**Background**

Shops that spray solvent paint on furniture, panels and machine parts need a six-axis painting robot arm. It replaces a painter who stands in vapour all day. The air in the booth can ignite. Hoses that swing at the gun mark wet work.

**Goals**

- Carry 13 kg at the tool flange, with its centre of gravity up to 100 mm in front of the flange and 100 mm off its axis.
- Reach 2,000 mm from the foot's vertical axis to the wrist.
- Turn through at least 290° about the foot.
- Reach 90°/s on each main axis and 330°/s on each wrist axis.
- Repeat a position within ±0.5 mm at the flange.
- Lead a hose bundle of 28 mm diameter to the gun with no free loop at the wrist.
- Work two shifts a day.

**Constraints**

- Solvent vapour, zone 1, to the IEC 60079 series; IP65.
- Mass at most 430 kg. The foot, with its sockets but without plugs, fits a 700 mm square.
- Booth floors have four M16 anchors on a 480 mm square.
- Paint valves bolt to the forearm with ten M8 screws at 70 mm pitch, in two rows 115 mm apart.
- Gun brackets have a 50 mm spigot, eight M5 screws on a 66 mm circle and one 5 mm pin.
- The 220 V cabinet with the drives stands outside the booth and connects by plugs. Clean air is available at 1 bar at most.
- 200 arms a year, at a middle price.
- The maker is a machine builder with a machine shop and a foundry nearby. The volume doesn't pay for permanent metal moulds for large pieces, and arms are built by hand on benches with a hoist.

---

**What the load asks of the axes**

The worst case is very nearly the arm straight out and level. I estimate 45 kg of upper arm off J2's axis, 49 kg for elbow and forearm, and 12 kg for the wrist.

- J2: (45 × 0.5 + 49 × 1.2 + 12 × 2.05 + 13 × 2.23) × 9.81 = 1,320 N m.
- J3: (49 × 0.2 + 12 × 1.05 + 13 × 1.23) × 9.81 = 380 N m.
- J1 lifts no weight, but swings about 200 kg m².

**Keeping sparks from vapour, and hoses off wet paint**

| Question | Chosen | Loses, and why |
|---|---|---|
| Ignition | Body purged with air, standard servo motors inside | Flameproof shell: an ignition near 8 bar puts 51 kN on the 0.064 m² inside the shoulder cover's seal; 1 bar of purge air puts 6.4 kN there |
| Hoses at the wrist | Hollow wrist, joints slanted 60° | A right-angle pitch joint puts the whole bend in one place, or sends the hoses round outside |
| Wrist motors | Behind the forearm | At the wrist, 8.3 kg × 9.81 × 0.9 m adds 73 N m: J3 needs 453 of its 470 N m to stand still |
| Links | 1,000 and 1,010 mm | A forearm 300 mm longer adds 74 N m from wrist and load alone |
| Cables at J1 to J3 | Hollow reducers, motors beside them | Coaxial motors push the cables outside the purged body |

J2 crosses J1's axis, 445 mm above the floor, so no reach is lost to either side. The upper arm hangs beside the turret and can swing past it.

**Torque, axis by axis**

J1 to J3 each have a 24-tooth pinion, a centre gear and a hollow cycloidal reducer: 170:1, 170:1 and 138:1. J4 to J6 have planetary gearboxes of 12, 10 and 8:1, then 17 teeth driving 68.

| Axis | Needed at rest, N m | Rated, N m | Peak, N m | Speed, °/s |
|---|---|---|---|---|
| J1 | 0 | 1,030 | 2,585 | 101 |
| J2 | 1,320 | 1,830 | 4,586 | 106 |
| J3 | 380 | 470 | 1,175 | 130 |
| J4 | 48 | 54 | 108 | 368 |
| J5 | 25, plus its housing | 43 | 86 | 415 |
| J6 | 13 | 32 | 65 | 545 |

J4's worst lever is 95 + 143 + 50 = 288 mm, with J5 half a turn round. With the whole wrist counted at 95 mm, J4 needs (13 × 0.288 + 12 × 0.095) × 9.81 = 48 N m. Rotor inertia aside, J1's peak gives 2,585 / 200 = 13 rad/s², so it reaches 90°/s in 0.12 s.

The reducers' own bearings carry the main joints. Nine M16 hold J1 and J2 by friction: 9 × 70 kN × 0.15 × 0.09 m = 8,500 N m. Nine M10 hold J3: 9 × 28 kN × 0.15 × 0.058 m = 2,190 N m. The reducer's pilot centres each hub. Two dowels clock it in radial slots, because round holes would fight the pilot.

At the elbow opening, counting only the arm's 11 mm side walls, J2's full peak gives under 30 MPa, against a yield of about 165 MPa; fatigue at the opening's edges is still to be worked out.

**Three drives through one hollow wrist**

Three tubes of 22 mm run down the forearm to pinions round its head. The J4 gear turns the first housing. The J5 gear turns a sleeve and one pair of bevel gears; the J6 gear turns an inner sleeve and two pairs. Six slim crossed-roller bearings carry them, and a ball bearing steadies each sleeve.

Bent liners with a 32 mm bore keep hoses and paint off the bevel gears. Shims set each bevel mesh and clamp each crossed-roller bearing, so the housings need no matched depths. Two spring pins carry each wrist gear's torque beside its M3 screws.

**What 200 a year allows**

| Pieces | Material | Process and what it asks |
|---|---|---|
| Base, turret | Ductile iron | Sand cast, milled; their weight loads neither J2 nor J3, so stiffness wins. Draft, 3 mm of stock, cored insides |
| Upper arm, elbow, forearm, wrist housings, turret and motor covers | Aluminium A356 | Sand cast, machined; 2.7 g/cm³ against iron's 7.1, where mass costs torque |
| Motor plate, wrist base | Aluminium 6061-T6 | Turned, bored |
| Flat arm covers | Aluminium 5052, 5 mm | Laser cut, on O-rings |
| Connector plate, bottom cover, brackets, shelf | Steel S235 | Laser cut; brackets and shelf bent once |
| Sleeves, hubs, rings, tool flange, tubes | Steel C45 | Turned; seal tracks hardened and ground |
| Gears, pinions | 16MnCr5 | Hobbed or milled, case hardened |
| Shims | Stainless 304 | Laser cut in steps of thickness |
| Liners | PA12 | Sintered; no core could be drawn from the wrist liners' bend |
| Buffers | NBR | Moulded in a small two-plate tool |

Motors, reducers, gearboxes, bearings, seals and sockets are bought.

**Air and cables**

Purge air goes through the joints in a tube, and a lance takes it to the forearm's head. It returns through the cavities to the base, so it sweeps the far end too. A valve opens at 15 kPa to spare the lip seals, and two pressure switches watch the overpressure.

Six power and six encoder cables rise from two sockets through J1. Four pairs go on through J2 and J3. They twist inside smooth liners and are tied at both ends of each joint. Each large link has its own bonding wire. The wrist has none and relies on conductive grease. A static spark there could light the vapour, so before release the resistance from tool flange to foot must be measured with the wrist turning, and stay under 1 MΩ; if it doesn't, each wrist joint needs an earth brush.

**Building and servicing it**

1. Fit reducers, motors and J1's stop to the turret, lower it on the base and bolt it from below.
2. Hang the upper arm on J2 and bolt it through the shoulder opening.
3. On the bench, join elbow, gearboxes, forearm and shafts. Build the wrist separately, picking its shims.
4. Slide the wrist on while the pinions turn freely, then fit the motors and hang the elbow on J3.
5. Pull in the harness, close the covers, leak-test and zero the axes with pins, a key and gauges.

The encoder battery comes out with the connector plate.

**Check against the brief**

| Target | Verdict |
|---|---|
| 13 kg at 100/100 mm | Met at rest on every axis, on estimated link masses and without paint valves. J3 has 90 N m left for these, or 16 kg at 0.575 m, so their mass must be asked of the buyer; heat over two shifts to be tested |
| 2,000 mm reach | Met: 2,010 mm |
| 290° about the foot | Met: 325° |
| 90 and 330°/s | Met for one axis at a time: 101 and 368°/s at the slowest. J2 lifting the full load at 90°/s takes 1,320 × 1.57 / 0.85 = 2.4 kW from a 2 kW motor, a short overload to be tested |
| ±0.5 mm | To be tested; wrist gears have about 5, 8 and 12 arcmin of play before the gearboxes' own |
| 28 mm hoses | Bore met: 32 mm; two 60° bends on a 35 mm centre-line radius to be tested |
| Zone 1, IP65 | To be tested. The encoder battery stays live when the purge air fails, so its circuit must first be made intrinsically safe; the model has only a fuse |
| 430 kg | Met: 385 kg |
| 700 mm square | Met: 590 × 632 mm |
| Anchors, valves, gun bracket | Met as given |
| 220 V cabinet by plugs, air at 1 bar | Plugs met: two sockets. Air to be tested: castings and covers must hold 1 bar |
| Two shifts | To be tested; the harness is a wearing part |
| 200 a year | Met in the choice of processes: no permanent mould for any large piece |
| Middle price | Not costed; castings, bought units and bench hours must be added up before release |

**What I accept**

- J5's motor also turns with J4, and J6's with both, so combined wrist moves must run slower. The buyer must say whether 330°/s is needed on several at once.
- J1's stop misses its task. A runaway at full reach carries ½ × 200 × 1.77² = 313 J and would damage block and buffers: the lug meets a buffer's screw head after 4.5 mm, and to halt by then takes a mean force of 313 / 0.0045 = 70 kN. Before release, block, buffers and the base's lug must be made strong enough to halt the loaded arm from full speed, rotor included, and be tested so. The rotor's share, the braking stroke and the force on lug, screws and dowel have to be worked out first. The swing beyond the brief's 290° leaves 17.5° a side for that stroke, or 64 mm at the buffers. The model still has the small stop.
- J2's stops have the same 12 mm buffers, and a runaway at full reach brings them ½ × 200 × 1.85² = 342 J, with the arm's weight on top. To halt within 4.5 mm takes at least 76 kN, so before release they too must be made stronger, by the same sums and the same test. J3's stops share these buffers and need both as well.
- The harness twists about 500°/m at J1 and J3, because the reducers are short. Robot cables are commonly rated for 180 to 360°/m, so before release both joints need a longer free length or a cable proven for this twist. J2's twist of about 350°/m needs a cable from the top of that range.
- Lapping the wrist gears and sealing the castings must be bought in.
- J2's bolt ring is a heavy place in the turret, and its soundness depends on where risers and chills sit, so the first castings should be cut open there.

design.py (build123d, millimetres) builds the pieces and their assembly, and ends with product, the parts list, where each made piece names the folder of its shop programs. Part 1 of 5:

FILE: design.py
"""Six-axis pressurised spraying arm with a hollow oblique wrist: 13 kg payload, 2,000 mm to the wrist."""
import math
from functools import cache
from typing import NamedTuple

from build123d import *


# ---------------------------------------------------------------- axes and pose
SHOULDER_HEIGHT = 445
UPPER_ARM = 1000
FOREARM = 1010  # J3 to where J4 meets J5
FOREARM_Y = -86  # the forearm runs beside the J1 axis
WRIST_SLANT = 60
WRIST_LINK = 110  # along J5, from J4 to J6
FLANGE_FACE = 65  # along J6, from J5
ARM_LEAN = -31
FOREARM_RISE = 40.5

# ---------------------------------------------------------------- shop standards
STOCK = 3  # on cast faces that are machined
DRAFT = 1.5
FIT, LARGE_FIT, GROUND_FIT = 0.04, 0.1, 0.02  # a pilot's play, off the spigot's diameter: to 80, over 80, and ground (g5)
PRESS, SMALL_PRESS, SHAFT_PRESS = 0.014, 0.01, 0.03  # interference on the diameter: a journal (k5), one under 18, a pinion in its shaft
SEAT_PRESS = 0.01  # of a ball bearing's seat (N7); a bearing is tight on one ring only, and the other slides
SEAT_PLAY = 0.02  # of a seat (H7) that takes a sliding outer ring on retaining compound
SHIM, NIP = 0.5, 0.02  # a shim is picked to measure, in steps of 0.02; a bearing's ring and its shim stand so much proud of their pocket
GLUE, PRINTED_GLUE = 0.05, 0.3  # play in a glued seat: machined, and printed
LEAD = 0.5  # lead-in chamfer
GASKET, GASKET_GAP = 2, 1.6  # as cut, and as squeezed
PITCH = {3: 0.5, 4: 0.7, 5: 0.8, 6: 1, 8: 1.25, 10: 1.5, 12: 1.75, 16: 2}
TAP_DRILL = {3: 2.5, 4: 3.3, 5: 4.2, 6: 5, 8: 6.8, 10: 8.5, 12: 10.2, 16: 14}
CLEARANCE = {3: 3.4, 4: 4.5, 5: 5.5, 6: 6.6, 8: 9, 10: 11, 12: 13.5, 16: 17.5}
HEAD = {3: (5.5, 2.5), 4: (7, 3), 5: (8.5, 4), 6: (10, 5), 8: (13, 6), 10: (16, 8), 12: (18, 10), 16: (24, 14)}  # ISO 4762: diameter, key
DRILL_POINT, JIG_POINT, PAD_CORNER, ROOT_BLEND = 140, 118, 10, 4


# ---------------------------------------------------------------- bought units
class Ring(NamedTuple):
    """A bearing or a lip seal."""
    bore: float
    outside: float
    width: float


class Motor(NamedTuple):
    frame: float
    length: float
    pilot: float
    circle: float
    bolt: int
    shaft: float
    shaft_length: float
    torque: float


class Reducer(NamedTuple):
    """A hollow cycloidal reducer and what is built round it. Heights run from its output face toward the motor."""
    ratio: float
    bore: float
    output: float
    case: float
    flange: float
    flange_from: float
    flange_to: float
    length: float
    case_bolts: tuple  # size, count, circle
    output_bolts: tuple
    sleeve: float
    gear_bolts: tuple
    teeth: int
    bearing: Ring
    tube_seal: Ring
    main_seal: Ring
    hub: float  # thickness of the hub that it drives
    dowel: tuple  # two of them clock the hub, and back up the output bolts
    washer: Ring  # ISO 7089, 300 HV, under each output bolt

    gear = property(lambda s: s.length + 11)  # the centre gear's near face
    ceiling = property(lambda s: s.gear + CENTRE_GEAR_WIDTH + 5)
    motor_face = property(lambda s: s.ceiling + 22)
    centres = property(lambda s: MODULE * (s.teeth + MOTOR_PINION_TEETH) / 2)
    chamber = property(lambda s: s.case - 12)
    tube_flange = property(lambda s: s.tube_seal.bore + 28)
    total = property(lambda s: s.ratio * s.teeth / MOTOR_PINION_TEETH)


MODULE, BACKLASH, WRIST_BACKLASH = 1.5, 0.06, 0.02  # off each gear's teeth: ahead of a reducer, and on the wrist's pinions and bevels
MOTOR_PINION_TEETH, MOTOR_PINION_WIDTH, MOTOR_PINION_LENGTH, MOTOR_PINION_HUB = 24, 20, 36, 31
CENTRE_GEAR_WIDTH = 18
MOTOR_SPIGOT, MOTOR_FLANGE, PINION_HOLE = 4, 12, 46
J1_MOTOR = Motor(130, 172, 110, 145, 8, 19, 45, 7.16)  # the three large motors are ordered with one shaft end, and share their pinion
J2_MOTOR = J1_MOTOR._replace(length=205, torque=12.7)
J3_MOTOR = Motor(80, 188, 70, 90, 5, 19, 45, 4)
WRIST_MOTOR = Motor(60, 125, 50, 70, 4, 14, 30, 1.27)
LARGE = Reducer(34.86, 100, 260, 284, 347, 60, 88, 102, (12, 12, 316), (16, 9, 180), 104, (6, 6, 88), 117,
                Ring(70, 90, 10), Ring(60, 75, 8), Ring(284, 310, 13), 20, (12, 32), Ring(17, 30, 3))  # RV-200C
SMALL = Reducer(32.54, 57, 160, 176, 222.5, 38, 56, 68, (8, 8, 208), (10, 9, 116), 80, (5, 6, 66), 102,
                Ring(50, 65, 7), Ring(42, 55, 7), Ring(176, 196, 10), 16, (8, 28), Ring(10.5, 20, 2))  # RV-50C
OUTPUT_SPIGOT, MAIN_SEAL_AT, TUBE_WALL, TUBE_FLANGE = 5, 13, 3, 5
HUB_DOWEL_ANGLE, HUB_DOWEL_DEPTH = 100, 18  # each side of the first bolt; in the carrier
DOWEL_SLOT_PLAY, DOWEL_SLOT_LENGTH = 0.1, 2  # a hub's pilot centres it, so its dowels stand in radial slots: so much wider than they are, and between the ends' centres
GREASE_WAY, GREASE_WAY_AT, PLUG_SUNK = 6, 7, 1  # the passage to a reducer's output side, its height, and how deep its plug lies
TUBE_LINER_WALL, TUBE_BELL = 1, 7
GEARBOX_BODY, GEARBOX_PILOT, GEARBOX_CIRCLE, GEARBOX_SHAFT = 60, 40, 52, 35
GEARBOX_RATIO = {"J4": 12, "J5": 10, "J6": 8}
GEARBOX_LENGTH = {"J4": 90.5, "J5": 78, "J6": 78}  # the first has two stages
KEYS = {19: (6, 2.8), 14: (5, 2.3)}  # DIN 6885, by shaft: width, depth in the hub
PLUG_THREAD, PLUG_LENGTH, PLUG_HEAD = 10, 8, 14  # DIN 908 M10x1; DIN 906 has no head

# ---------------------------------------------------------------- base
PLATE, PLATE_CORNER, PLATE_TOP, FOOT, FOOT_HEIGHT, SCALLOP, FRONT_SCALLOP = 590, 12, 20, 110, 5, 52, 15
FLOOR_HOLES, FLOOR_HOLE = 480, 18  # M16 anchors
CONE_FOOT, CONE_TOP, CONE_HEIGHT, NECK, BASE_HEIGHT, BASE_WALL = 268, 194, 208, 183, 235, 9
FLAT_Y, LIFT_PAD_Y, LIFT_HOLES, LIFT_PAD_Z = 210, 236, (148, 60), 82
BOX_WIDTH, BOX_HEIGHT, BOX_MIDDLE = 210, 165, 92
BOX_WINDOW = (168, 100)  # it stays as cast, and passes the switches and the board's shelf
J1_FACE = 152
DRAIN, DRAIN_ANGLES = 8, (60, 120)  # they empty the well over J1's seal
J1_STOP, J1_PIN_AT, J1_PIN_BOSS, J1_PIN_LUG = (44, 28), (-200, 60), 213, 255  # J1 is zeroed with a pin through a lug into a boss: their heights
HATCH, HATCH_SEAT, BOTTOM_COVER, BOTTOM_SHEET = 300, 14, 346, 5
CONNECTOR_PLATE, CONNECTOR_SHEET = (204, 136), 10  # thick enough for blind threads
POWER_SOCKET, SIGNAL_SOCKET = (103, (34, 27)), (83, (44, -27))  # screw pitch, place on the plate
SOCKET_WIDTH, SOCKET_SCREWS, SOCKET_LEVER = 43, 32, 27  # rectangular connectors of size 16B and 10B, with one lever each; the levers face apart
AIR_PORTS, SWITCH_PORTS, SWITCH_LENGTH, RELIEF_PORT = [(-69, 33), (-48, 5)], [(-47, 33), (-69, 5)], 45, (-22, -9)
EARTH_AT, HUB_EARTH, CASE_EARTH = (60, -79.5), (21, -57), (-30, -42)  # outside on the connection box, and inside each link
CELL_AT, CELL_PEGS = (30, -15), [(-2.75, -6), (-49.25, 6)]  # of an AA holder
BOARD, BOARD_HOLES, BOARD_AT, BOARD_PLUG, SPACER = (90, 60, 1.6), (80, 50), (0, 58), (-33, 0), 8
SHELF, SHELF_SHEET, SHELF_AT, SHELF_HOLES = (60, 105, 26), 3, (-45, -46), [(-14, 16), (14, 16)]  # width, length, height of its foot

# ---------------------------------------------------------------- turret
TURRET_BOTTOM = J1_FACE + LARGE.flange_to
TURRET_HALF, TURRET_CROWN, TURRET_SIDE, TURRET_EDGE, TURRET_WALL = 191, 463, -185, 24, 9
TURRET_BELLY, TURRET_SKIRT = (218, 140), (203, 176)  # far side and corner radius: at the crown's centre, and at the bottom
SHOULDER_SEAM, SHOULDER_BOSS, J2_FACE = -217, 181, -273
RIM_CENTRE, RIM_HALF, RIM_LENGTH, RIM_WIDTH, RIM_THICK = (26, 464), 203, 278, 27, 21
TURRET_COVER_WALL, TURRET_COVER_FLANGE = 6, 10
J1_MOTOR_ANGLE, J2_MOTOR_ANGLE = 45, 45  # either motor comes out past the other
FRONT_PAD_X, FRONT_PAD_Y, FRONT_PAD_Z, FRONT_PAD_HOLES = 208, 80, 342, 57
PORT_Z, PORT_RECESS, PORT_FLOOR = 305, 80, 162
STOP_X, STOP_BLOCK, STOP_Z, STOP_SCREWS = 200, (66, 46, 22), 240, (46, 13)
STOP_HEEL = 13  # it reaches under the turret, and keeps the block from tipping
BUFFER, BUFFER_SINK = (22, 28, 12), 8.5
SHOULDER_STOP_ANGLE, SHOULDER_STOP_RADIUS, SHOULDER_STOP = 36, 207, (46, 32, 80)
SHOULDER_STOP_GAP = 4  # between J2's stop blocks and the arm that swings over them, both as cast
ELBOW_STRIKER = (52, 54)
J2_KEY_RADIUS, J3_PIN_RADIUS, PIN_HOLE = 212, 139, 8  # J2 is zeroed with a key slid between two lugs, J3 with a pin through two
KEY_GROOVE = (PIN_HOLE, 32, 4)

# ---------------------------------------------------------------- upper arm: z along it, y along J2
ARM_INNER, ARM_PARTING, ARM_WALL = -245, -290, 11
INNER_TIER = (140, 114, -322, -306, 10)  # half width at J2 and J3, outer face at J2 and J3, edge radius
OUTER_TIER = (126, 93, -384, -341, 15)
SHOULDER_FLARES = [(176, 133, 220, -320, 24), (150, 119, 180, -366, 26)]  # radius, half width and length of the tail, outer face, edge radius
FLARE_BLEND = 260
ARM_STEP_BLEND = 12  # inside, where the tiers meet: it keeps the wall even
SHOULDER_DRUM, ELBOW_DRUM, ELBOW_SEAM, SEAM_GAP, J3_FACE = 176, 119, -215, 2, -250
COVER_SHEET = 5
COVER_CORD, COVER_GROOVE, COVER_GROOVE_INSET = 3, (4, 2.3), 7  # the covers close metal to metal, on O-rings that are squeezed 23%
ARM_PADS, ARM_PAD_HOLES = [(285, -392), (745, -372)], 90
ARM_PLUGS = [(287, 135), (793, 121)]


class Hatch(NamedTuple):
    """An oblong cover on the upper arm."""
    middle: float
    centres: float
    radius: float
    seat: float
    angles: tuple  # of the screws round each end
    o_ring: float  # its bore


SHOULDER_HATCH = Hatch(50, 100, 121, -395, (-90, -30, 30, 90), 285)
ELBOW_HATCH = Hatch(UPPER_ARM - 52, 104, 83, -363, (-90, 0, 90), 212)

# ---------------------------------------------------------------- elbow and forearm: z along the forearm, x downward, y along J3
ELBOW_HALF, ELBOW_REAR_HALF, ELBOW_SIDE, ELBOW_CORNER, ELBOW_WALL = 122, 112, -107, 34, 7
ELBOW_REAR, ELBOW_SHOULDER, ELBOW_FRONT, ELBOW_FRONT_WALL = -150, 132, 228, 24
ELBOW_PARTING_Y, ELBOW_PARTING_ANGLE, ELBOW_FAR = 23, 25, 160
ELBOW_RIM = [(20, 242), (ELBOW_HALF, 134), (ELBOW_HALF, -8), (ELBOW_REAR_HALF, -165)]
ELBOW_COVER_SCREWS = [(0, 231), (66, 179), (112, 58), (78, -155)]
ELBOW_RIM_WIDTH, ELBOW_RIM_THICK, ELBOW_COVER_WALL, ELBOW_COVER_SEAT = 19, 20, 6, 8
ROOT, ROOT_CIRCLE, ROOT_FLANGE, MOTOR_PLATE = 204, 188, 10, 10
ROOT_ANGLES = (18, 48, 103, 141, 165)  # each side of +y
ROOT_FACE = ELBOW_FRONT + MOTOR_PLATE
FOREARM_RADIUS, FOREARM_WALL, GROOVE = 87, 6, 36
HEAD_REAR, HEAD_FLOOR, HEAD_FACE, HEAD_SPIGOT, HEAD_BORE = 870, 882, 927, 171, 112
BOSS_FIRST, BOSS_PITCH, BOSS_ROWS, BOSS_HEIGHT = 435, 70, 115, 21
GUSSET_X, GUSSET, ROOT_GUSSET, HEAD_GUSSET = 60, 8, (48, 142), (42, 90)
GUIDE_PAD = (102, 35, 829)
LANCE, LANCE_AT, LANCE_END = (10, 0.8), (52.5, 55.5), 845  # it leads the air tube past the shafts: diameter and wall, radius and angle
AIR_RETURN, WRIST_DOWEL_AT = 8.5, (0, -68)

# ---------------------------------------------------------------- wrist; the heights of sleeves and bevel gears run from their cone's apex
SHAFT_ANGLE = {"J4": 90, "J5": 21, "J6": 159}
SPUR_AT = {"J4": 913, "J5": 899, "J6": 885}
SPUR_TEETH, SPUR_WIDTH, PINION_TEETH, PINION_WIDTH = 68, 11, 17, 13
SPUR_BACKLASH = 0.06  # off the hollow spur gears' teeth: no shim sets their mesh
SHAFT_RADIUS = MODULE * (SPUR_TEETH + PINION_TEETH) / 2
SHAFT_TUBE, SHAFT_BORE, SHAFT_FLOAT, PINION_TAIL, KEY_LENGTH = 22, 14, 0.5, 25, 18
REAR_BEARING, FRONT_BEARING = Ring(15, 28, 7), Ring(10, 26, 8)  # 6902 and 6000, sealed on both sides
PINION_SEAL, PINION_FLOAT = Ring(15, 24, 7), 0.2
J4_BEARING, OUTER_BEARING, INNER_BEARING, J6_BEARING = Ring(90, 106, 8), Ring(100, 116, 8), Ring(60, 76, 8), Ring(70, 86, 8)
J5_STEADY, J6_STEADY, IDLER_STEADY = Ring(70, 90, 10), Ring(55, 72, 9), Ring(60, 78, 10)  # each sleeve's second bearing: 6814, 6811, 6812
J4_SEAL, J5_SEAL, J6_SEAL, HEAD_SEAL = Ring(144, 154, 6), Ring(115, 127, 6), Ring(76, 86, 5), Ring(65, 75, 6)
BEVEL_MODULE, BEVEL_WIDTH, OUTER_BEVEL_TEETH, INNER_BEVEL_TEETH = 3, 8, 36, 26
BEVEL_CONE = 90 - WRIST_SLANT / 2
OUTER_SEAT, INNER_SEAT, J6_SEAT = 38, 42, 37  # where the outer, the inner and the flange's bearings begin
OUTER_WEB, INNER_WEB = 32, 26  # the bevel gears' faces under their screws' heads
GEAR_PILOT, CLAMP_GAP = 3.5, 0.2  # a wrist gear's pilot; a sleeve ends so far short of the gear that clamps its bearing
BEVEL_PIN, SPUR_PIN, PIN_SPRING, PIN_DEPTH = (4, 12), (3, 10), 0.04, 6  # ISO 8752, two at each wrist gear; drawn over size by, and in the sleeve by
GAUGE_HOLE = (3, 5)  # each wrist axis is at zero when a gauge's two pins enter a hole on either side of its seam
WRIST_BORE = 40
LINER, LINER_BORE, LINER_BEND, LINER_END = 35.3, 32, 20, 26  # the last two run from the apex
COLLAR_FROM, COLLAR_END, COLLAR_PLAY = 21, 32.8, 0.1  # the liner's bronze journals
LINER_RING, LINER_RING_AT = Ring(35.1, WRIST_BORE, 2.2), 29.6  # a rotary seal's groove
WRIST_RING, WRIST_BASE_FRONT, J4_RING_FRONT, J4_RING_CIRCLE = 179, 940, 960, 164
J4_BEARING_AT = 938
J4_REGISTER, J4_REGISTER_TOP, BENCH_CIRCLE = 120, 943, 162  # they centre and hold the J4 ring on the wrist base
J4_HOUSING, J4_HOUSING_END, J4_HOUSING_ROOM, J4_HUB_CIRCLE = 145, 48, 124, 130
J5_RING, J5_RING_TOP, J5_RING_CIRCLE = 146, 61, 137
J5_FLANGE, J5_FLANGE_AT, J5_FLANGE_THICK, J5_FLANGE_CIRCLE, J5_PILOT = 131, 67, 6, 122, 92
J6_RING, J6_RING_AT, J6_RING_TOP, J6_RING_CIRCLE = 102, 42, 55, 94
TOOL_FLANGE, TOOL_MOUTH, TOOL_CIRCLE = 80, 50, 66
OUTER_BEVEL_CIRCLE, INNER_BEVEL_CIRCLE = 84.5, 50
SLEEVE = {"J4": (72, J4_BEARING.bore), "J5": (56, J5_STEADY.bore), "J6": (WRIST_BORE, J6_STEADY.bore)}  # bore and outside, at the spur gear

BRACKET, BRACKET_SHEET, BRACKET_HOLES, BRACKET_OFFSET = (36, 42, 50), 2, (33, 20), 20  # width, foot, tongue
TIE = 4.8


# ================================================================ frames
def frame(origin, z, x):
    return Plane(origin=origin, x_dir=x, z_dir=z)


def above(plane, z, x=0, y=0):
    """A parallel plane at that point of a frame."""
    return frame(plane.from_local_coords((x, y, z)), plane.z_dir, plane.x_dir)


def below(plane, z, x=0, y=0):
    """The same, looking the other way."""
    return frame(plane.from_local_coords((x, y, z)), -plane.z_dir, plane.x_dir)


def polar(radius, angle):
    return radius * math.cos(math.radians(angle)), radius * math.sin(math.radians(angle))


def circle_of(count, diameter, start=0.0):
    return [polar(diameter / 2, start + 360 * k / count) for k in range(count)]


def grid(dx, dy, x=0, y=0):
    return [(x + i * dx / 2, y + j * dy / 2) for i in (-1, 1) for j in (-1, 1)]


def both_sides(points):
    """Points on the +x side, and their mirror images on the way back."""
    return [*points, *((-x, y) for x, y in reversed(points) if x)]


X, Y, Z = Vector(1, 0, 0), Vector(0, 1, 0), Vector(0, 0, 1)
ARM = Pos(0, 0, SHOULDER_HEIGHT) * Rot(0, ARM_LEAN, 0)
FORE = ARM * Pos(0, FOREARM_Y, UPPER_ARM) * Rot(0, 90 - FOREARM_RISE - ARM_LEAN, 0)
WRIST = FORE * Pos(0, 0, FOREARM)  # apex of J4 and J5, z along J4
WRIST_BACK = WRIST * Rot(180, 0, 0)
SLANT = WRIST * Rot(0, WRIST_SLANT, 0)  # the same apex, z along J5
SLANT_BACK = SLANT * Pos(0, 0, WRIST_LINK) * Rot(0, 180, 0)
HAND = SLANT * Pos(0, 0, WRIST_LINK) * Rot(0, -WRIST_SLANT, 0)  # apex of J5 and J6, z along J6

# A drive's frame has x toward its motor; a hub's has x the way the cables leave.
J1_DRIVE = frame((0, 0, J1_FACE), Z, (*polar(1, J1_MOTOR_ANGLE), 0))
J2_DRIVE = frame((0, J2_FACE, SHOULDER_HEIGHT), Y, Z.rotate(Axis.Y, -J2_MOTOR_ANGLE))
J3_DRIVE = frame((0, J3_FACE - FOREARM_Y, 0), Y, -Z)
J1_HUB = frame((0, 0, J1_FACE), Z, -X)
J2_HUB = frame((0, J2_FACE, 0), Y, Z)
J3_HUB = frame((0, J3_FACE, UPPER_ARM), Y, -Z)
BOX_FACE = frame((-PLATE / 2, 0, BOX_MIDDLE), -X, -Y)
HATCH_FACE = below(Plane.XY, HATCH_SEAT)
TURRET_RIM = frame((0, *RIM_CENTRE), Y + Z, -X)
STOP_FACE = frame((STOP_X, 0, STOP_Z), X, Y)
ELBOW_FACE = frame((0, ELBOW_PARTING_Y, 0), Y.rotate(Axis.X, -ELBOW_PARTING_ANGLE), -X)


# ================================================================ machined features
class Holes(NamedTuple):
    """Like holes, drilled into a plane whose normal points out of the metal."""
    plane: Plane
    points: list
    d: float  # the drill
    depth: float
    through: bool = False
    tap: float = 0
    thread: float = 0
    pitch: float = 0
    counterbore: tuple = ()  # diameter, depth, height cleared above the plane
    reamed: bool = False
    point: float = DRILL_POINT

    def places(self, lift=0.0):
        return [self.plane.location * Pos(x, y, lift) for x, y in self.points]

    def cutters(self):
        r, point = self.d / 2, 0 if self.through else self.d / 2 / math.tan(math.radians(self.point / 2))
        mouth = max(self.tap, self.d) / 2
        side = [(0, 0.5), (mouth, 0.5)]
        if self.counterbore:
            d, depth, over = self.counterbore
            side = [(0, over), (d / 2, over), (d / 2, -depth), (mouth, -depth)]
        if self.tap and not self.through:
            side += [(mouth, -self.thread), (r, -self.thread)]
        side += [(mouth if self.through else r, -self.depth), (0, -self.depth - point)]
        tool = turned(side)
        return [place * tool for place in self.places()]


class Seat(NamedTuple):
    """A round seat, milled from top down to floor along a plane's normal.
    cored: its diameter before, and wider: the same over a ledge at its floor; lead: the height of its chamfer."""
    plane: Plane
    d: float
    top: float
    floor: float
    cored: float = 0
    lead: float = None
    wider: float = 0

    def cutters(self):
        r = self.d / 2
        mouth = [(r, self.top)] if self.lead is None else [(r + 2 * LEAD, self.lead + LEAD), (r, self.lead - LEAD)]
        return [self.plane.location * turned([(0, mouth[0][1]), *mouth, (r, self.floor), (0, self.floor)])]


class Skim(NamedTuple):
    """An open flange, faced down to a plane within an outline; hollow: an outline inside it with nothing to cut."""
    plane: Plane
    outline: list
    hollow: list = None
    stock: float = STOCK

    def cutters(self):
        return [self.plane.location * Solid.extrude(Face(Wire.make_polygon([(x, y, 0) for x, y in self.outline])), Z * (self.stock + 1))]


class Pad(NamedTuple):
    """A pad, faced down to a plane by an end mill that stays within dx by dy about its origin."""
    plane: Plane
    dx: float
    dy: float
    height: float = STOCK + 1

    def cutters(self):
        return [self.plane.location * Solid.extrude(rounded(oblong(self.dx, self.dy), PAD_CORNER), Z * self.height)]


class Groove(NamedTuple):
    """One pass of an end mill of diameter d, along a plane's x."""
    plane: Plane
    d: float
    length: float
    depth: float

    def cutters(self):
        with BuildPart(mode=Mode.PRIVATE) as cutter:
            with BuildSketch(self.plane.offset(1)):
                SlotCenterToCenter(self.length, self.d)
            extrude(amount=-self.depth - 1)
        return [cutter.part]


class PinSlot(NamedTuple):
    """A dowel's slot with a lead-in, d wide, along a plane's x. Both flanks are finished."""
    plane: Plane
    d: float
    length: float
    depth: float

    def cutters(self):
        with BuildPart(mode=Mode.PRIVATE) as cutter:
            with BuildSketch(self.plane.offset(LEAD)):
                SlotCenterToCenter(self.length, self.d + 4 * LEAD)
            extrude(amount=-2 * LEAD, taper=45)
            with BuildSketch(self.plane.offset(-LEAD)):
                SlotCenterToCenter(self.length, self.d)
            extrude(amount=LEAD - self.depth)
        return [cutter.part]


class Gland(NamedTuple):
    """An O-ring's groove, d wide, round an oblong that lies along a plane's y."""
    plane: Plane
    d: float
    depth: float
    centres: float
    radius: float

    def cutters(self):
        with BuildPart(mode=Mode.PRIVATE) as cutter:
            with BuildSketch(self.plane.offset(1)):
                SlotCenterToCenter(self.centres, 2 * self.radius + self.d, rotation=90)
                SlotCenterToCenter(self.centres, 2 * self.radius - self.d, rotation=90, mode=Mode.SUBTRACT)
            extrude(amount=-self.depth - 1)
        return [cutter.part]


class Spigot(NamedTuple):
    """A round pilot, milled on the outside from the plane down by depth; cast: its diameter before."""
    plane: Plane
    d: float
    depth: float
    cast: float

    def cutters(self):
        r, out = self.d / 2, self.cast / 2 + 2
        return [self.plane.location * turned([(r - 2 * LEAD, LEAD), (r, -LEAD), (r, -self.depth), (out, -self.depth), (out, LEAD)])]


def tapped(plane, points, size, thread, pitch=None, through=False):
    pitch = pitch or PITCH[size]
    drill = TAP_DRILL[size] if pitch == PITCH[size] else size - pitch
    return Holes(plane, points, drill, thread if through else thread + 2.5 * pitch, through, size, thread, pitch)


def clear(plane, points, size, depth, counterbore=()):
    return Holes(plane, points, CLEARANCE[size], depth, True, counterbore=counterbore)


def spot_faces(plane, points, d, over=STOCK + 1):
    return [Seat(above(plane, 0, *point), d, over, 0) for point in points]


def port(plane, depth, at=(0, 0), sunk=0):
    """A tapped passage for an M10x1 plug; sunk: how far the plug lies under the face."""
    return Holes(plane, [at], PLUG_THREAD - 1, depth, False, PLUG_THREAD, PLUG_LENGTH + sunk + 2, 1)


def radial(plane, radius, angle, z):
    """A plane that looks outward from a frame's z axis."""
    out = plane.x_dir.rotate(Axis((0, 0, 0), plane.z_dir), angle)
    return frame(plane.origin + out * radius + plane.z_dir * z, out, plane.z_dir)


def gauge_hole(plane, diameter, z, angle=90):
    return Holes(radial(plane, diameter / 2, angle, z), [(0, 0)], *GAUGE_HOLE, reamed=True, point=JIG_POINT)


def oblong(dx, dy, x=0, y=0):
    return [(x - dx / 2, y - dy / 2), (x + dx / 2, y - dy / 2), (x + dx / 2, y + dy / 2), (x - dx / 2, y + dy / 2)]


def machine(*features):
    """Takes machined features out of the part being built."""
    for feature in features:
        add(feature.cutters(), mode=Mode.SUBTRACT, clean=False)


# ================================================================ sketches and plain bodies
def chamfered(profile):
    """(r, z) corners of a profile; a third number breaks that corner by so much."""
    points = []
    for before, corner, after in zip([profile[-1], *profile], profile, [*profile[1:], profile[0]]):
        here = Vector(*corner[:2])
        if len(corner) == 2:
            points.append(corner)
        else:
            points += [tuple(here + (Vector(*other[:2]) - here).normalized() * corner[2])[:2] for other in (before, after)]
    return points


def section(profile):
    """The half section of a round piece, in the XZ plane."""
    return Face(Wire.make_polygon([(r, 0, z) for r, z in chamfered(profile)]))


def turned(profile):
    return Solid.revolve(section(profile), 360, Axis.Z)


def rod(plane, d, start, end, taper=0.0):
    """A round body along a plane's normal, d across at its start."""
    return plane.location * turned([(0, start), (d / 2, start), (d / 2 - abs(end - start) * math.tan(math.radians(taper)), end), (0, end)])


def rounded(points, radius):
    """A polygon with round corners."""
    face = Face(Wire.make_polygon([(x, y, 0) for x, y in points]))
    face = face.fillet_2d(radius, face.vertices())
    return face if face.normal_at().Z > 0 else -face


def pad(plane, length, width, depth, taper=8):
    """A cast pad with round ends, lying along y. Its top is in the plane, and it widens toward its root."""
    with BuildPart() as part:
        with BuildSketch(plane):
            SlotOverall(length, width, rotation=90)
        with BuildSketch(plane.offset(-depth)):
            grow = 2 * depth * math.tan(math.radians(taper))
            SlotOverall(length + grow, width + grow, rotation=90)
        loft(ruled=True)
    return part.part


def block(plane, dx, dy, depth, radius=4, draft=0.0):
    """A lug with round corners, whose top is in the plane. With draft it widens toward its root."""
    grow = depth * math.tan(math.radians(draft))
    root = Pos(0, 0, -depth) * rounded(oblong(dx + 2 * grow, dy + 2 * grow), radius + grow)
    top = rounded(oblong(dx, dy), radius)
    return plane.location * (Solid.make_loft([top.outer_wire(), root.outer_wire()], ruled=True) if draft else Solid.extrude(top, -Z * depth))


def involute(angle):
    return math.tan(angle) - angle


def half_tooth(teeth, module, backlash, radius):
    """Half the angle that a 20 degree involute tooth takes at a radius."""
    pressure = math.radians(20)
    base = module * teeth / 2 * math.cos(pressure)
    return math.degrees((math.pi / 2 - backlash / module) / teeth + involute(pressure) - involute(math.acos(min(base / radius, 1))))


def gear_outline(teeth, backlash):
    """A hobbed spur gear, with a tooth on +x."""
    pitch = MODULE * teeth / 2
    tip, root = pitch + MODULE, pitch - 1.25 * MODULE
    start = math.hypot(pitch - MODULE, MODULE / math.tan(math.radians(20)))  # where the hob's straight flank ends
    flank = [(r, half_tooth(teeth, MODULE, backlash, r)) for r in (start, (start + tip) / 2, tip)]
    foot = (root, 180 / teeth - math.degrees(0.1 * MODULE / root))
    knee = (root + 0.14 * MODULE, (flank[0][1] * 3 + foot[1]) / 4)
    edges = []
    for k in range(teeth):
        at = lambda point, side: (*polar(point[0], 360 * k / teeth + side * point[1]), 0)
        rising, falling = [at(p, -1) for p in flank], [at(p, 1) for p in reversed(flank)]
        following = lambda point: at((point[0], 360 / teeth - point[1]), 1)
        edges += [Edge.make_three_point_arc(*rising), Edge.make_three_point_arc(rising[-1], at((tip, 0), 1), falling[0]), Edge.make_three_point_arc(*falling),
                  Edge.make_three_point_arc(falling[-1], at(knee, 1), at(foot, 1)), Edge.make_line(at(foot, 1), following(foot)),
                  Edge.make_three_point_arc(following(foot), following(knee), following(flank[0]))]
    return Face(Wire(edges))


def tip_radius(teeth):
    return MODULE * (teeth + 2) / 2


def mesh_angle(direction, wheel, pinion):
    """How far a pinion is turned to mesh with a wheel that has a tooth on +x."""
    return (direction * (1 + wheel / pinion) + 180 + 180 / pinion) % (360 / pinion)


def keyway(shaft, start, end):
    width, depth = KEYS[shaft]
    return Solid.make_box(shaft / 2 + depth, width, end - start, Plane((0, -width / 2, start)))


def key(shaft, middle, length=KEY_LENGTH, play=0.0):
    """A DIN 6885 A key on the +x side of a shaft."""
    width, depth = KEYS[shaft]
    with BuildPart() as part:
        with BuildSketch(frame((shaft / 2 + depth - 0.3, 0, middle), X, Z)):
            SlotOverall(length - play, width - play)
        extrude(amount=-width)
    return part.part


# ================================================================ what the three main joints share
def case_bolts(rv):
    _, count, circle = rv.case_bolts
    return circle_of(count, circle, 0 if rv is LARGE else 180 / count)  # they miss the turret's front recess, and J3's pinion


def output_bolts(rv):
    return circle_of(*rv.output_bolts[1:])


def hub_dowels(rv):
    return [polar(rv.output_bolts[2] / 2, side * HUB_DOWEL_ANGLE) for side in (-1, 1)]


def dowel_slots(rv, hub):
    d, length = rv.dowel
    return [PinSlot(Plane(hub.location * Rot(0, 0, side * HUB_DOWEL_ANGLE) * Pos(rv.output_bolts[2] / 2)), d + DOWEL_SLOT_PLAY, DOWEL_SLOT_LENGTH, length - HUB_DOWEL_DEPTH + 1)
            for side in (-1, 1)]


def tube_screws(rv):
    return circle_of(4, rv.tube_seal.bore + 16, 45)


def bracket_screws(at):
    """Round a bracket whose tongue stands beside the x axis, at that distance along it."""
    return [(at + side * BRACKET_HOLES[1] / 2, BRACKET_OFFSET + BRACKET_HOLES[0]) for side in (-1, 1)]


def across(plane):
    """A drive's frame, turned so that the bracket stands opposite the motor."""
    return frame(plane.origin, plane.z_dir, plane.y_dir)


def gear_case(rv, motor, drive):
    """The cast case round a centre gear: bolt ring, wall, and pads for the motor and the cable bracket."""
    ring, wall, roof = rv.case_bolts[2] / 2 + rv.case_bolts[0] + 2, rv.chamber / 2 + 10, rv.ceiling + 12
    shelf, top = rv.flange_to + 2.5 * rv.case_bolts[0] + 4, rv.motor_face + STOCK
    with BuildPart() as part:
        revolve(section([(0, rv.flange_to), (ring, rv.flange_to), (ring, shelf, 3), (wall, shelf, 5), (wall, roof, 6), (0, roof)]), Axis.Z)
        add(block(above(Plane.XY, top, rv.centres), motor.frame + 4, motor.frame + 4, top - rv.ceiling + 1, 16))
        add(block(above(Plane.XY, top, -8), 116, 104, top - rv.ceiling - 2, 30))
        add(rod(above(Plane.XY, 0, rv.centres), PINION_HOLE + 18, rv.flange_to + 1, roof - 2))
    return drive.location * part.part


def gear_chamber(rv, drive, start):
    """Its core, from start outside the casting, with a pin for the pinion's hole."""
    recess, chamber, middle = rv.flange / 2 - STOCK, rv.chamber / 2, rv.tube_seal.bore / 2 - 1
    seat = rv.flange_to - STOCK
    with BuildPart() as part:
        revolve(section([(0, start), (recess, start), (recess, seat), (chamber, seat), (chamber, rv.ceiling, 4),
                         (middle, rv.ceiling), (middle, rv.motor_face + 8), (0, rv.motor_face + 8)]), Axis.Z)
        add(rod(above(Plane.XY, 0, rv.centres), PINION_HOLE - 2 * STOCK, rv.length + 1, rv.motor_face + 8))
    return drive.location * part.part


def reducer_side(rv, drive, mouth=None):
    """Seats for a reducer's case, the centre gear's bearing and the tube's seal. mouth: where a recess for the flange begins."""
    plane, size = below(drive, 0), rv.case_bolts[0]
    bearing_end = rv.ceiling + rv.bearing.width
    seal_end = bearing_end + 1 + rv.tube_seal.width
    recess = [] if mouth is None else [Seat(plane, rv.flange + 1.5, 1 - mouth, -rv.flange_to, rv.chamber, wider=rv.flange - 2 * STOCK)]
    return [*recess,
            Seat(plane, rv.case, -rv.flange_to, 2 - rv.length, rv.chamber, -rv.flange_to),
            Seat(plane, rv.bearing.outside + SEAT_PLAY, -rv.ceiling, -bearing_end, rv.tube_seal.bore - 2, -rv.ceiling),
            Seat(plane, rv.tube_seal.outside, -bearing_end, -seal_end, rv.tube_seal.bore - 2, -bearing_end),
            tapped(below(drive, rv.flange_to), case_bolts(rv), size, 1.5 * size + 5)]


def motor_side(rv, motor, drive, room=STOCK + 1):
    """Pads for the motor and the cable bracket; room: how high the motor's outline is cleared."""
    face, seat = above(drive, rv.motor_face), above(drive, rv.motor_face, rv.centres)
    return [Pad(seat, motor.frame + 6, motor.frame + 6, room), Pad(above(face, 0, -8), 118, 106),
            Seat(face, rv.tube_seal.bore + 4, 1, -8, rv.tube_seal.bore - 2),
            Seat(seat, PINION_HOLE, 1, rv.length - 2 - rv.motor_face if rv.centres > rv.chamber / 2 else -27),
            Seat(seat, motor.pilot, 0, -MOTOR_SPIGOT - 1, PINION_HOLE, 0),
            tapped(seat, circle_of(4, motor.circle, 45), motor.bolt, motor.bolt + 7 if rv is LARGE else 10),
            tapped(across(face), bracket_screws(0), 5, 10)]


def case_earth(rv, drive):
    return tapped(above(drive, rv.motor_face), [CASE_EARTH], 5, 10)


def hub_earth(hub):
    return tapped(below(hub, -LARGE.hub), [HUB_EARTH], 5, 10)


def grease_ports(rv, drive):
    """On the motor's side: two plugs in a large gear case's roof, one in a small one's pad."""
    if rv is LARGE:
        return tapped(above(drive, rv.ceiling + 12), [(-30, -84), (-30, 84)], PLUG_THREAD, 12, 1, through=True)
    return port(above(drive, rv.motor_face), 24, (-46, 34))


def grease_way(rv, hub, radius, angle):
    """On the output's side, so that new grease drives the old out through the whole reducer: a port, and the passage behind it"""
    face = radial(hub, radius, angle, GREASE_WAY_AT)
    return [port(face, PLUG_LENGTH + 6, sunk=PLUG_SUNK), Holes(face, [(0, 0)], GREASE_WAY, radius - rv.case / 2, True)]


def hub_recess(rv, mouth, bore):
    """(r, z) of the cored recess in which a reducer's output and main seal sit."""
    return [(0, -rv.hub - 8), (rv.tube_seal.bore / 2 - STOCK, -rv.hub - 8), (rv.tube_seal.bore / 2 - STOCK, STOCK), (rv.output / 2 - STOCK, STOCK),
            (rv.output / 2 - STOCK, OUTPUT_SPIGOT + 2), (rv.case / 2 - 1, OUTPUT_SPIGOT + 2), (rv.case / 2 - 1, MAIN_SEAL_AT + STOCK),
            (rv.main_seal.outside / 2 - STOCK, MAIN_SEAL_AT + STOCK), (rv.main_seal.outside / 2 - STOCK, MAIN_SEAL_AT + rv.main_seal.width + STOCK),
            (bore / 2 - STOCK, MAIN_SEAL_AT + rv.main_seal.width + STOCK), (bore / 2 - STOCK, mouth), (0, mouth)]


def hub_inside(rv, hub, mouth, bore):
    """Seats in that recess, which ends at mouth."""
    seal_top = MAIN_SEAL_AT + rv.main_seal.width
    return [Seat(hub, bore, mouth + 1, seal_top, rv.main_seal.outside - 2 * STOCK, wider=bore - 2 * STOCK),
            Seat(hub, rv.main_seal.outside, seal_top, MAIN_SEAL_AT, rv.case - 2, seal_top),
            Seat(hub, rv.case + 5, MAIN_SEAL_AT + 1, OUTPUT_SPIGOT - 1, rv.output - 2 * STOCK),
            Seat(hub, rv.output, OUTPUT_SPIGOT - 1, 0, rv.tube_seal.bore - 2 * STOCK, OUTPUT_SPIGOT - 1),
            Seat(hub, rv.tube_seal.bore + 0.5, 1, -rv.hub - 1, rv.tube_seal.bore - 2 * STOCK),
            *dowel_slots(rv, hub),
            clear(hub, output_bolts(rv), rv.output_bolts[0], rv.hub + STOCK + 1)]


def hub_face(rv):
    return rv.output_bolts[2] + rv.washer.outside + 2


def hub_outside(rv, hub, bracket):
    back = below(hub, -rv.hub)
    x, y = bracket, BRACKET_OFFSET + BRACKET[1] / 2
    return [Seat(back, hub_face(rv), STOCK + 1, 0, rv.tube_seal.bore - 2 * STOCK), Pad(above(back, 0, x, y), BRACKET[0] + 8, BRACKET[1] + 8),
            tapped(back, tube_screws(rv), 5, 9), tapped(back, bracket_screws(bracket), 5, 10)]


def hub_pads(rv, hub, bracket):
    """Raised faces behind a hub, for the bolts' heads and the cable bracket."""
    back = below(hub, -rv.hub)
    return [rod(back, hub_face(rv) - 2, STOCK, -8), block(above(back, STOCK, bracket, BRACKET_OFFSET + BRACKET[1] / 2), BRACKET[0] + 2, BRACKET[1] + 2, rv.hub)]


BRACKET_AT = {"J1": 110, "J2": 128, "J3": 90}


# ================================================================ base
LIFT_FACES = [frame((0, side * LIFT_PAD_Y, LIFT_PAD_Z), Y * side, X * -side) for side in (-1, 1)]
BOTTOM_SCREWS = circle_of(8, 324, 22.5)
CONNECTOR_SCREWS = [*grid(186, 118), (0, -59), (0, 59)]
NECK_BORE = LARGE.flange + 5


def cone(inset, bottom, top):
    """The base's cone between two heights, with its flats."""
    radius = lambda z: CONE_FOOT + (CONE_TOP - CONE_FOOT) * (z - PLATE_TOP) / (CONE_HEIGHT - PLATE_TOP) - inset
    flat = lambda z: FLAT_Y - inset - (z - PLATE_TOP) * math.tan(math.radians(DRAFT))
    with BuildPart() as part:
        revolve(section([(0, bottom), (radius(bottom), bottom), (radius(top), top), (0, top)]), Axis.Z)
        with BuildSketch(Plane.YZ):
            Polygon((-flat(bottom), bottom), (flat(bottom), bottom), (flat(top), top), (-flat(top), top), align=None)
        extrude(amount=PLATE, both=True, mode=Mode.INTERSECT)
        fillet([e for e in part.edges() if e.geom_type == GeomType.HYPERBOLA], 8)
    return part.part


@cache
def base_outside():
    edge = PLATE / 2
    scallop = lambda depth: ((edge - FOOT) ** 2 + depth ** 2) / (2 * depth)
    with BuildPart() as part:
        with BuildSketch(Plane.XY.offset(FOOT_HEIGHT)) as plate:
            RectangleRounded(PLATE, PLATE, PLATE_CORNER)
            with GridLocations(0, 2 * (edge - SCALLOP + scallop(SCALLOP)), 1, 2):
                Circle(scallop(SCALLOP), mode=Mode.SUBTRACT)
            with Locations((edge - FRONT_SCALLOP + scallop(FRONT_SCALLOP), 0)):
                Circle(scallop(FRONT_SCALLOP), mode=Mode.SUBTRACT)
            fillet(plate.vertices().filter_by(lambda v: min(abs(v.X), abs(v.Y)) < edge - PLATE_CORNER - 1), 8)
        extrude(amount=PLATE_TOP - FOOT_HEIGHT, taper=DRAFT)
        fillet(part.edges().group_by(Axis.Z)[-1], 3)
        add(cone(0, PLATE_TOP - 2, CONE_HEIGHT))
        fillet(part.edges(Select.NEW), 6)
        with BuildSketch(Plane.XZ):  # neck
            with BuildLine():
                Polyline((NECK, CONE_HEIGHT + 14), (NECK - 0.5, BASE_HEIGHT + STOCK), (0, BASE_HEIGHT + STOCK), (0, CONE_HEIGHT), (CONE_TOP, CONE_HEIGHT))
                RadiusArc((CONE_TOP, CONE_HEIGHT), (NECK, CONE_HEIGHT + 14), 24)
            make_face()
        revolve(axis=Axis.Z)
        with BuildSketch(Plane.XY.offset(FOOT_HEIGHT)):  # feet
            RectangleRounded(PLATE, PLATE, PLATE_CORNER)
            Rectangle(PLATE, PLATE - 2 * FOOT + 6, mode=Mode.SUBTRACT)
            Rectangle(PLATE - 2 * FOOT + 6, PLATE, mode=Mode.SUBTRACT)
        extrude(amount=-FOOT_HEIGHT - STOCK, taper=DRAFT)
        with BuildPart(mode=Mode.PRIVATE) as box:  # connection box
            with BuildSketch(Plane.XY.offset(FOOT_HEIGHT)), Locations((-edge - 2 * STOCK, 0)):
                Rectangle(170, BOX_WIDTH + 8, align=(Align.MIN, Align.CENTER))
            extrude(amount=BOX_HEIGHT - FOOT_HEIGHT, taper=1.2)
            fillet(box.edges().filter_by(lambda e: e.center().Z > PLATE_TOP), 4)
        add(box.part)
        for face in LIFT_FACES:  # transport pads
            add([pad(above(face, STOCK, side * LIFT_HOLES[0] / 2), LIFT_HOLES[1] + 28, 28, LIFT_PAD_Y - FLAT_Y + 9) for side in (-1, 1)])
            fillet(part.edges(Select.NEW), ROOT_BLEND)
        add(block(frame((-STOP_X, 0, BASE_HEIGHT - 1), Z, X), *J1_STOP, 90, draft=DRAFT))  # J1's hard stop
        add(block(above(Plane.XY, J1_PIN_BOSS, J1_PIN_AT[0] + 8, J1_PIN_AT[1]), 38, 22, 60, draft=DRAFT))
    return part.part


@cache
def base_room():
    deck = J1_FACE - LARGE.hub + 2
    collar, ledge = LARGE.main_seal.outside / 2 + 11, J1_FACE + MAIN_SEAL_AT + LARGE.main_seal.width + STOCK
    with BuildPart() as part:
        add(cone(BASE_WALL + 1, PLATE_TOP - 2, 172))
        add(block(frame((-215, 0, BOX_HEIGHT - BASE_WALL), Z, X), 124, BOX_WIDTH - 2 * BASE_WALL, BOX_HEIGHT - BASE_WALL - PLATE_TOP + 3, 8))
        revolve(section([(0, deck), (collar, deck, 12), (collar, 180), (0, 180)]), Axis.Z, mode=Mode.SUBTRACT)
        add(block(above(Plane.XY, 180, 0, (collar + FLAT_Y) / 2), 22, FLAT_Y - collar + 12, 180 - J1_FACE + 5), mode=Mode.SUBTRACT)  # rib for the grease passage
        add(rod(Plane.XY, BOTTOM_COVER + 24, 0, HATCH_SEAT + 18, 20), mode=Mode.SUBTRACT)
        add(hub_pads(LARGE, J1_HUB, BRACKET_AT["J1"]), mode=Mode.SUBTRACT)
        add(rod(Plane.XY, HATCH, 0, 50))
        add(rod(Plane.XY, BOTTOM_COVER - 2, HATCH_SEAT - STOCK, -25, DRAFT))
        add(block(above(BOX_FACE, 30), *BOX_WINDOW, 60, 12))
        revolve(section([(0, ledge), (CONE_TOP + 1, ledge, 3), (CONE_TOP - 9, CONE_HEIGHT - 4), (NECK - 13, CONE_HEIGHT + 8), (0, CONE_HEIGHT + 8)]), Axis.Z)
        add(J1_HUB.location * turned(hub_recess(LARGE, BASE_HEIGHT - J1_FACE + 12, NECK_BORE)))
    return part.part


BASE_FEET = [Skim(below(Plane.XY, 0), oblong(FOOT + 2, FOOT + 2, *at)) for at in grid(PLATE - FOOT, PLATE - FOOT)]
BASE_ANCHORS = Holes(above(Plane.XY, PLATE_TOP), grid(FLOOR_HOLES, FLOOR_HOLES), FLOOR_HOLE, PLATE_TOP + 1, True)
BASE_UNDER = [Seat(HATCH_FACE, BOTTOM_COVER + 4, HATCH_SEAT, 0, HATCH), tapped(HATCH_FACE, BOTTOM_SCREWS, 6, 11), *hub_outside(LARGE, J1_HUB, BRACKET_AT["J1"]), hub_earth(J1_HUB)]
BASE_TOP = [Seat(above(Plane.XY, BASE_HEIGHT), 2 * NECK + 4, STOCK + 1, 0, NECK_BORE - 2 * STOCK),
            Holes(above(Plane.XY, J1_PIN_BOSS), [J1_PIN_AT], PIN_HOLE, 14, reamed=True), *hub_inside(LARGE, J1_HUB, BASE_HEIGHT - J1_FACE, NECK_BORE)]
J1_GREASE_WAY = grease_way(LARGE, J1_HUB, FLAT_Y - 3.5, -90)
BASE_DRAINS = [Holes(radial(J1_HUB, FLAT_Y, angle - 180, MAIN_SEAL_AT + LARGE.main_seal.width + DRAIN / 2), [(0, 0)], DRAIN, FLAT_Y - NECK_BORE / 2 + 2, True) for angle in DRAIN_ANGLES]
BASE_SIDES = [Skim(BOX_FACE, oblong(BOX_WIDTH + 12, BOX_HEIGHT + 4, 0, -7), stock=2 * STOCK), tapped(BOX_FACE, CONNECTOR_SCREWS, 6, 12), tapped(BOX_FACE, [EARTH_AT], 6, 12),
              *(Pad(above(face, 0, side * LIFT_HOLES[0] / 2), 34, LIFT_HOLES[1] + 34) for face in LIFT_FACES for side in (-1, 1)),
              *(tapped(face, grid(*LIFT_HOLES), 12, 20) for face in LIFT_FACES)]

def make_base():
    with BuildPart() as part:
        add(base_outside())
        add(base_room(), mode=Mode.SUBTRACT)
        machine(*BASE_FEET, BASE_ANCHORS, *BASE_UNDER, *BASE_TOP, *BASE_SIDES, *J1_GREASE_WAY, *BASE_DRAINS)
    return part.part


def make_bottom_cover():
    with BuildPart() as part:
        with BuildSketch():
            Circle(BOTTOM_COVER / 2)
            with Locations(BOTTOM_SCREWS):
                Circle(CLEARANCE[6] / 2, mode=Mode.SUBTRACT)
        extrude(amount=BOTTOM_SHEET)
    return part.part


def gasket(outside, inside, screws):
    with BuildPart() as part:
        with BuildSketch():
            add(outside)
            add(inside, mode=Mode.SUBTRACT)
            with Locations(screws):
                Circle(CLEARANCE[6] / 2, mode=Mode.SUBTRACT)
        extrude(amount=GASKET)
    return part.part


def disc(d):
    return Face(Wire.make_circle(d / 2))


def make_bottom_gasket():
    return gasket(disc(BOTTOM_COVER), disc(HATCH + 2), BOTTOM_SCREWS)


SOCKET_POINTS = [point for pitch, at in (POWER_SOCKET, SIGNAL_SOCKET) for point in grid(pitch, SOCKET_SCREWS, *at)]
PANEL_OUTSIDE = above(Plane.XY, CONNECTOR_SHEET)
SHELF_POINTS = [(SHELF_AT[0] + x, SHELF_AT[1] + z) for x, z in SHELF_HOLES]
CONNECTOR_PLATE_HOLES = [clear(PANEL_OUTSIDE, CONNECTOR_SCREWS, 6, CONNECTOR_SHEET), tapped(PANEL_OUTSIDE, SOCKET_POINTS, 4, 5.5),
                         tapped(PANEL_OUTSIDE, [*AIR_PORTS, RELIEF_PORT], 16, CONNECTOR_SHEET, 1.5, through=True),
                         tapped(PANEL_OUTSIDE, SWITCH_PORTS, PLUG_THREAD, CONNECTOR_SHEET, 1, through=True),  # the switches' reference to the outside air
                         tapped(below(Plane.XY, 0), [(x, -y) for x, y in SHELF_POINTS], 4, 6.2)]


def make_connector_plate():
    with BuildPart() as part:
        with BuildSketch():
            RectangleRounded(*CONNECTOR_PLATE, 6)
            for pitch, at in (POWER_SOCKET, SIGNAL_SOCKET):  # panel cut-outs for 16B and 10B housings
                with Locations(at):
                    RectangleRounded(pitch - 17, 35, 3, mode=Mode.SUBTRACT)
        extrude(amount=CONNECTOR_SHEET)
        machine(*CONNECTOR_PLATE_HOLES)
    return part.part


def make_connector_gasket():
    return gasket(rounded(oblong(*CONNECTOR_PLATE), 6), rounded(oblong(*BOX_WINDOW), 12), CONNECTOR_SCREWS)


def angle_section(width, length, height, sheet):
    """Sheet bent once, to a radius of its thickness: it lies along y and stands along z."""
    with BuildPart() as part:
        with BuildSketch(Plane.YZ) as side:
            Polygon((0, 0), (length, 0), (length, sheet), (sheet, sheet), (sheet, height), (0, height), align=None)
            fillet(side.vertices().sort_by_distance((0, 0, 0))[1], sheet)
            fillet(side.vertices().sort_by_distance((0, 0, 0))[0], 2 * sheet)
        extrude(amount=width / 2, both=True)
    return part.part


SHELF_TAPS = tapped(above(Plane.XY, SHELF_SHEET), grid(*BOARD_HOLES[::-1], *BOARD_AT), 3, SHELF_SHEET, through=True)


def make_board_shelf():  # it comes out with the connector plate, for a change of cell
    with BuildPart() as part:
        add(angle_section(*SHELF, SHELF_SHEET))
        machine(SHELF_TAPS, clear(Plane.XZ, SHELF_HOLES, 4, SHELF_SHEET))
    return part.part


def make_battery_board():
    with BuildPart() as part:
        with BuildSketch():
            Rectangle(*BOARD[:2])
            with Locations(grid(*BOARD_HOLES)):
                Circle(1.6, mode=Mode.SUBTRACT)
            with Locations(CELL_AT), Locations(CELL_PEGS):
                Circle(1.3, mode=Mode.SUBTRACT)
        extrude(amount=BOARD[2])
    return part.part


# ================================================================ turret
def turret_plan(far, corner, inset, z, half=False):
    """The turret's outline seen from above, at a height."""
    w, side = TURRET_HALF - inset, TURRET_SIDE + inset
    with BuildSketch() as plan:
        Polygon(*both_sides([(w, side), (w - (far - TURRET_SIDE) * math.tan(math.radians(DRAFT)), far - inset)]), align=None)
        fillet(plan.vertices().group_by(Axis.Y)[-1], corner - inset)
        fillet(plan.vertices().group_by(Axis.Y)[0], TURRET_EDGE - inset)
        if half:
            split(bisect_by=Plane.YZ)
    return Pos(0, 0, z) * plan.face()


@cache
def turret_skin(inset):
    """Turret and cover as one body: a vault over a belly that draws in toward the base."""
    with BuildPart() as part:
        loft([turret_plan(*TURRET_SKIRT, inset, TURRET_BOTTOM - STOCK), turret_plan(*TURRET_BELLY, inset, TURRET_CROWN)], ruled=True)
        revolve(turret_plan(*TURRET_BELLY, inset, TURRET_CROWN, half=True), Axis((0, 0, TURRET_CROWN), -Y), 180)
    return part.part


def rim_outline(inset):
    """The slanted flange: half an ellipse above, round below."""
    half, top, bottom = RIM_HALF - inset, RIM_LENGTH - 1.3 * inset, RIM_LENGTH - inset
    with BuildSketch() as outline:
        with BuildLine():
            EllipticalCenterArc((0, 0), half, top, start_angle=0, arc_size=180)
            Line((-half, 0), (-half, half - bottom))
            ThreePointArc((-half, half - bottom), (0, -bottom), (half, half - bottom))
            Line((half, half - bottom), (half, 0))
        make_face()
    return outline.face()


RIM_SCREWS = both_sides([*(((RIM_HALF - 8) * math.sin(math.radians(a)), (RIM_LENGTH - 10) * math.cos(math.radians(a))) for a in (22, 58)), (RIM_HALF - 8, -30),
                         *((x, y + RIM_HALF - RIM_LENGTH) for x, y in (polar(RIM_HALF - 8, a) for a in (-30, -70)))])
RIM_POINTS = lambda inset: [tuple(rim_outline(inset).outer_wire() @ (k / 48))[:2] for k in range(48)]
SHOULDER_FACE = frame((0, SHOULDER_SEAM, SHOULDER_HEIGHT), -Y, X)
FRONT_FACE = frame((FRONT_PAD_X, 0, FRONT_PAD_Z), X, Y)
PORT_FACE = frame((PORT_FLOOR, 0, PORT_Z), X, Y)
J2_MOTOR_SEAT = above(J2_DRIVE, LARGE.motor_face, LARGE.centres)


@cache
def turret_outside():
    with BuildPart() as part:
        add(turret_skin(0))
        revolve(section([(0, TURRET_BOTTOM - 10), (226, TURRET_BOTTOM - 10), (290, TURRET_BOTTOM + 70), (290, 700), (0, 700)]), Axis.Z, mode=Mode.INTERSECT)
        split(bisect_by=above(TURRET_RIM, -4), keep=Keep.BOTTOM)
        extrude(above(TURRET_RIM, STOCK).location * rim_outline(0), -RIM_THICK - STOCK)
        add(rod(SHOULDER_FACE, 2 * SHOULDER_BOSS - 1, STOCK, SHOULDER_SEAM - TURRET_SIDE - 22, -6))
        for side in (-1, 1):
            x, z = polar(SHOULDER_STOP_RADIUS, side * SHOULDER_STOP_ANGLE - 90)  # J2's hard stops
            add(block(frame((x, ARM_INNER + SHOULDER_STOP_GAP, SHOULDER_HEIGHT + z), -Y, (-z, 0, x)), *SHOULDER_STOP))
            add(pad(above(FRONT_FACE, STOCK, side * FRONT_PAD_Y), FRONT_PAD_HOLES + 27, 26, 38))
            fillet(part.edges(Select.NEW), ROOT_BLEND)
        add(block(frame((0, SHOULDER_SEAM - 4, TURRET_BOTTOM + 8), -Y, X), 224, 22, 46))
        add(block(above(SHOULDER_FACE, STOCK, 0, J2_KEY_RADIUS - 10), 24, 46, 30))
        add(block(above(STOP_FACE, STOCK, 0, 11), STOP_BLOCK[0] + 4, 26, 24))
        add(block(frame((J1_PIN_AT[0] - 12, J1_PIN_AT[1], J1_PIN_LUG), -X, Y), 24, 18, 44, draft=DRAFT))  # J1's pin lug
        add(rod(PORT_FACE, PORT_RECESS - 4, 0, 60, -4), mode=Mode.SUBTRACT)
        split(bisect_by=above(Plane.XY, TURRET_BOTTOM - STOCK))
    return part.part


@cache
def turret_room():
    with BuildPart() as part:
        add(turret_skin(TURRET_WALL))
        revolve(section([(0, TURRET_BOTTOM + 11), (228, TURRET_BOTTOM + 11), (276, TURRET_BOTTOM + 71), (276, 700), (0, 700)]), Axis.Z, mode=Mode.INTERSECT)
        split(bisect_by=above(TURRET_RIM, 2 - RIM_THICK), keep=Keep.BOTTOM)
        extrude(above(TURRET_RIM, 30).location * rim_outline(RIM_WIDTH), -RIM_THICK - 30)
        add([gear_case(LARGE, J1_MOTOR, J1_DRIVE), gear_case(LARGE, J2_MOTOR, J2_DRIVE)], mode=Mode.SUBTRACT)
        add(rod(PORT_FACE, PORT_RECESS + 20, -9, 40), mode=Mode.SUBTRACT)
        add(block(above(J2_MOTOR_SEAT, 110, 45, -45), 50, 50, 110 - STOCK - 1, 10))  # clears the flange for the motor's corner
        add([gear_chamber(LARGE, J1_DRIVE, LARGE.flange_to - 35), gear_chamber(LARGE, J2_DRIVE, SHOULDER_SEAM - J2_FACE - 35)])
    return part.part


TURRET_UNDER = [Skim(below(Plane.XY, TURRET_BOTTOM), oblong(2 * STOP_X + 12, 470, 0, 18), circle_of(24, LARGE.chamber)), *reducer_side(LARGE, J1_DRIVE),
                Holes(below(Plane.XY, J1_PIN_LUG - 10, *J1_PIN_AT), [(0, 0)], PIN_HOLE, 20, True, reamed=True)]
TURRET_NEAR = [Seat(SHOULDER_FACE, 2 * SHOULDER_BOSS + 4, STOCK + 1, 0, LARGE.flange - 2 * STOCK), Pad(above(SHOULDER_FACE, 0, 0, J2_KEY_RADIUS - 10), 30, 52),
               *reducer_side(LARGE, J2_DRIVE, SHOULDER_SEAM - J2_FACE), Groove(across(above(SHOULDER_FACE, 0, 0, J2_KEY_RADIUS)), *KEY_GROOVE)]
TURRET_TOP = [*motor_side(LARGE, J1_MOTOR, J1_DRIVE), case_earth(LARGE, J1_DRIVE)]
TURRET_FAR = motor_side(LARGE, J2_MOTOR, J2_DRIVE)
TURRET_PORTS = [grease_ports(LARGE, drive) for drive in (J1_DRIVE, J2_DRIVE)]
TURRET_SLANT = [Skim(TURRET_RIM, RIM_POINTS(-3), RIM_POINTS(RIM_WIDTH + 45)), tapped(TURRET_RIM, RIM_SCREWS, 6, 13)]
STOP_POINTS = [(side * STOP_SCREWS[0] / 2, STOP_SCREWS[1]) for side in (-1, 1)]
STOP_DOWEL = above(STOP_FACE, 0, 0, STOP_SCREWS[1])  # between the screws, it takes the blow
stop_dowel_hole = lambda plane: Holes(plane, [(0, 0)], LARGE.dowel[0], LARGE.dowel[1] / 2 + 1, reamed=True)
TURRET_FRONT = [*(Pad(above(FRONT_FACE, 0, side * FRONT_PAD_Y), 32, FRONT_PAD_HOLES + 33) for side in (-1, 1)), Pad(above(STOP_FACE, 0, 0, 11), STOP_BLOCK[0] + 10, 32),
                tapped(FRONT_FACE, grid(2 * FRONT_PAD_Y, FRONT_PAD_HOLES), 6, 12), tapped(FRONT_FACE, [(-FRONT_PAD_Y, 0), (FRONT_PAD_Y, 0)], 8, 14),
                tapped(STOP_FACE, STOP_POINTS, 8, 15), stop_dowel_hole(STOP_DOWEL), tapped(PORT_FACE, [(0, 0)], PLUG_THREAD, 9, 1, through=True)]


def make_turret():
    with BuildPart() as part:
        add(turret_outside())
        add(turret_room(), mode=Mode.SUBTRACT)
        machine(*TURRET_UNDER, *TURRET_NEAR, *TURRET_TOP, *TURRET_FAR, *TURRET_SLANT, *TURRET_FRONT, *TURRET_PORTS)
    return part.part


TURRET_COVER_FRAME = above(TURRET_RIM, GASKET_GAP)


@cache
def turret_cover_outside():
    with BuildPart() as part:
        add(TURRET_COVER_FRAME.location.inverse() * turret_skin(0))
        split(bisect_by=Plane.XY.offset(2))
        loft([Pos(0, 0, -STOCK) * rim_outline(0), Pos(0, 0, TURRET_COVER_FLANGE + 1.6) * rim_outline(0.5)], ruled=True)
    return part.part


@cache
def turret_cover_room():
    with BuildPart() as part:
        add(TURRET_COVER_FRAME.location.inverse() * turret_skin(TURRET_COVER_WALL))
        split(bisect_by=Plane.XY.offset(-STOCK - 1))
        extrude(Pos(0, 0, -10) * rim_outline(17), 300, mode=Mode.INTERSECT)
    return part.part
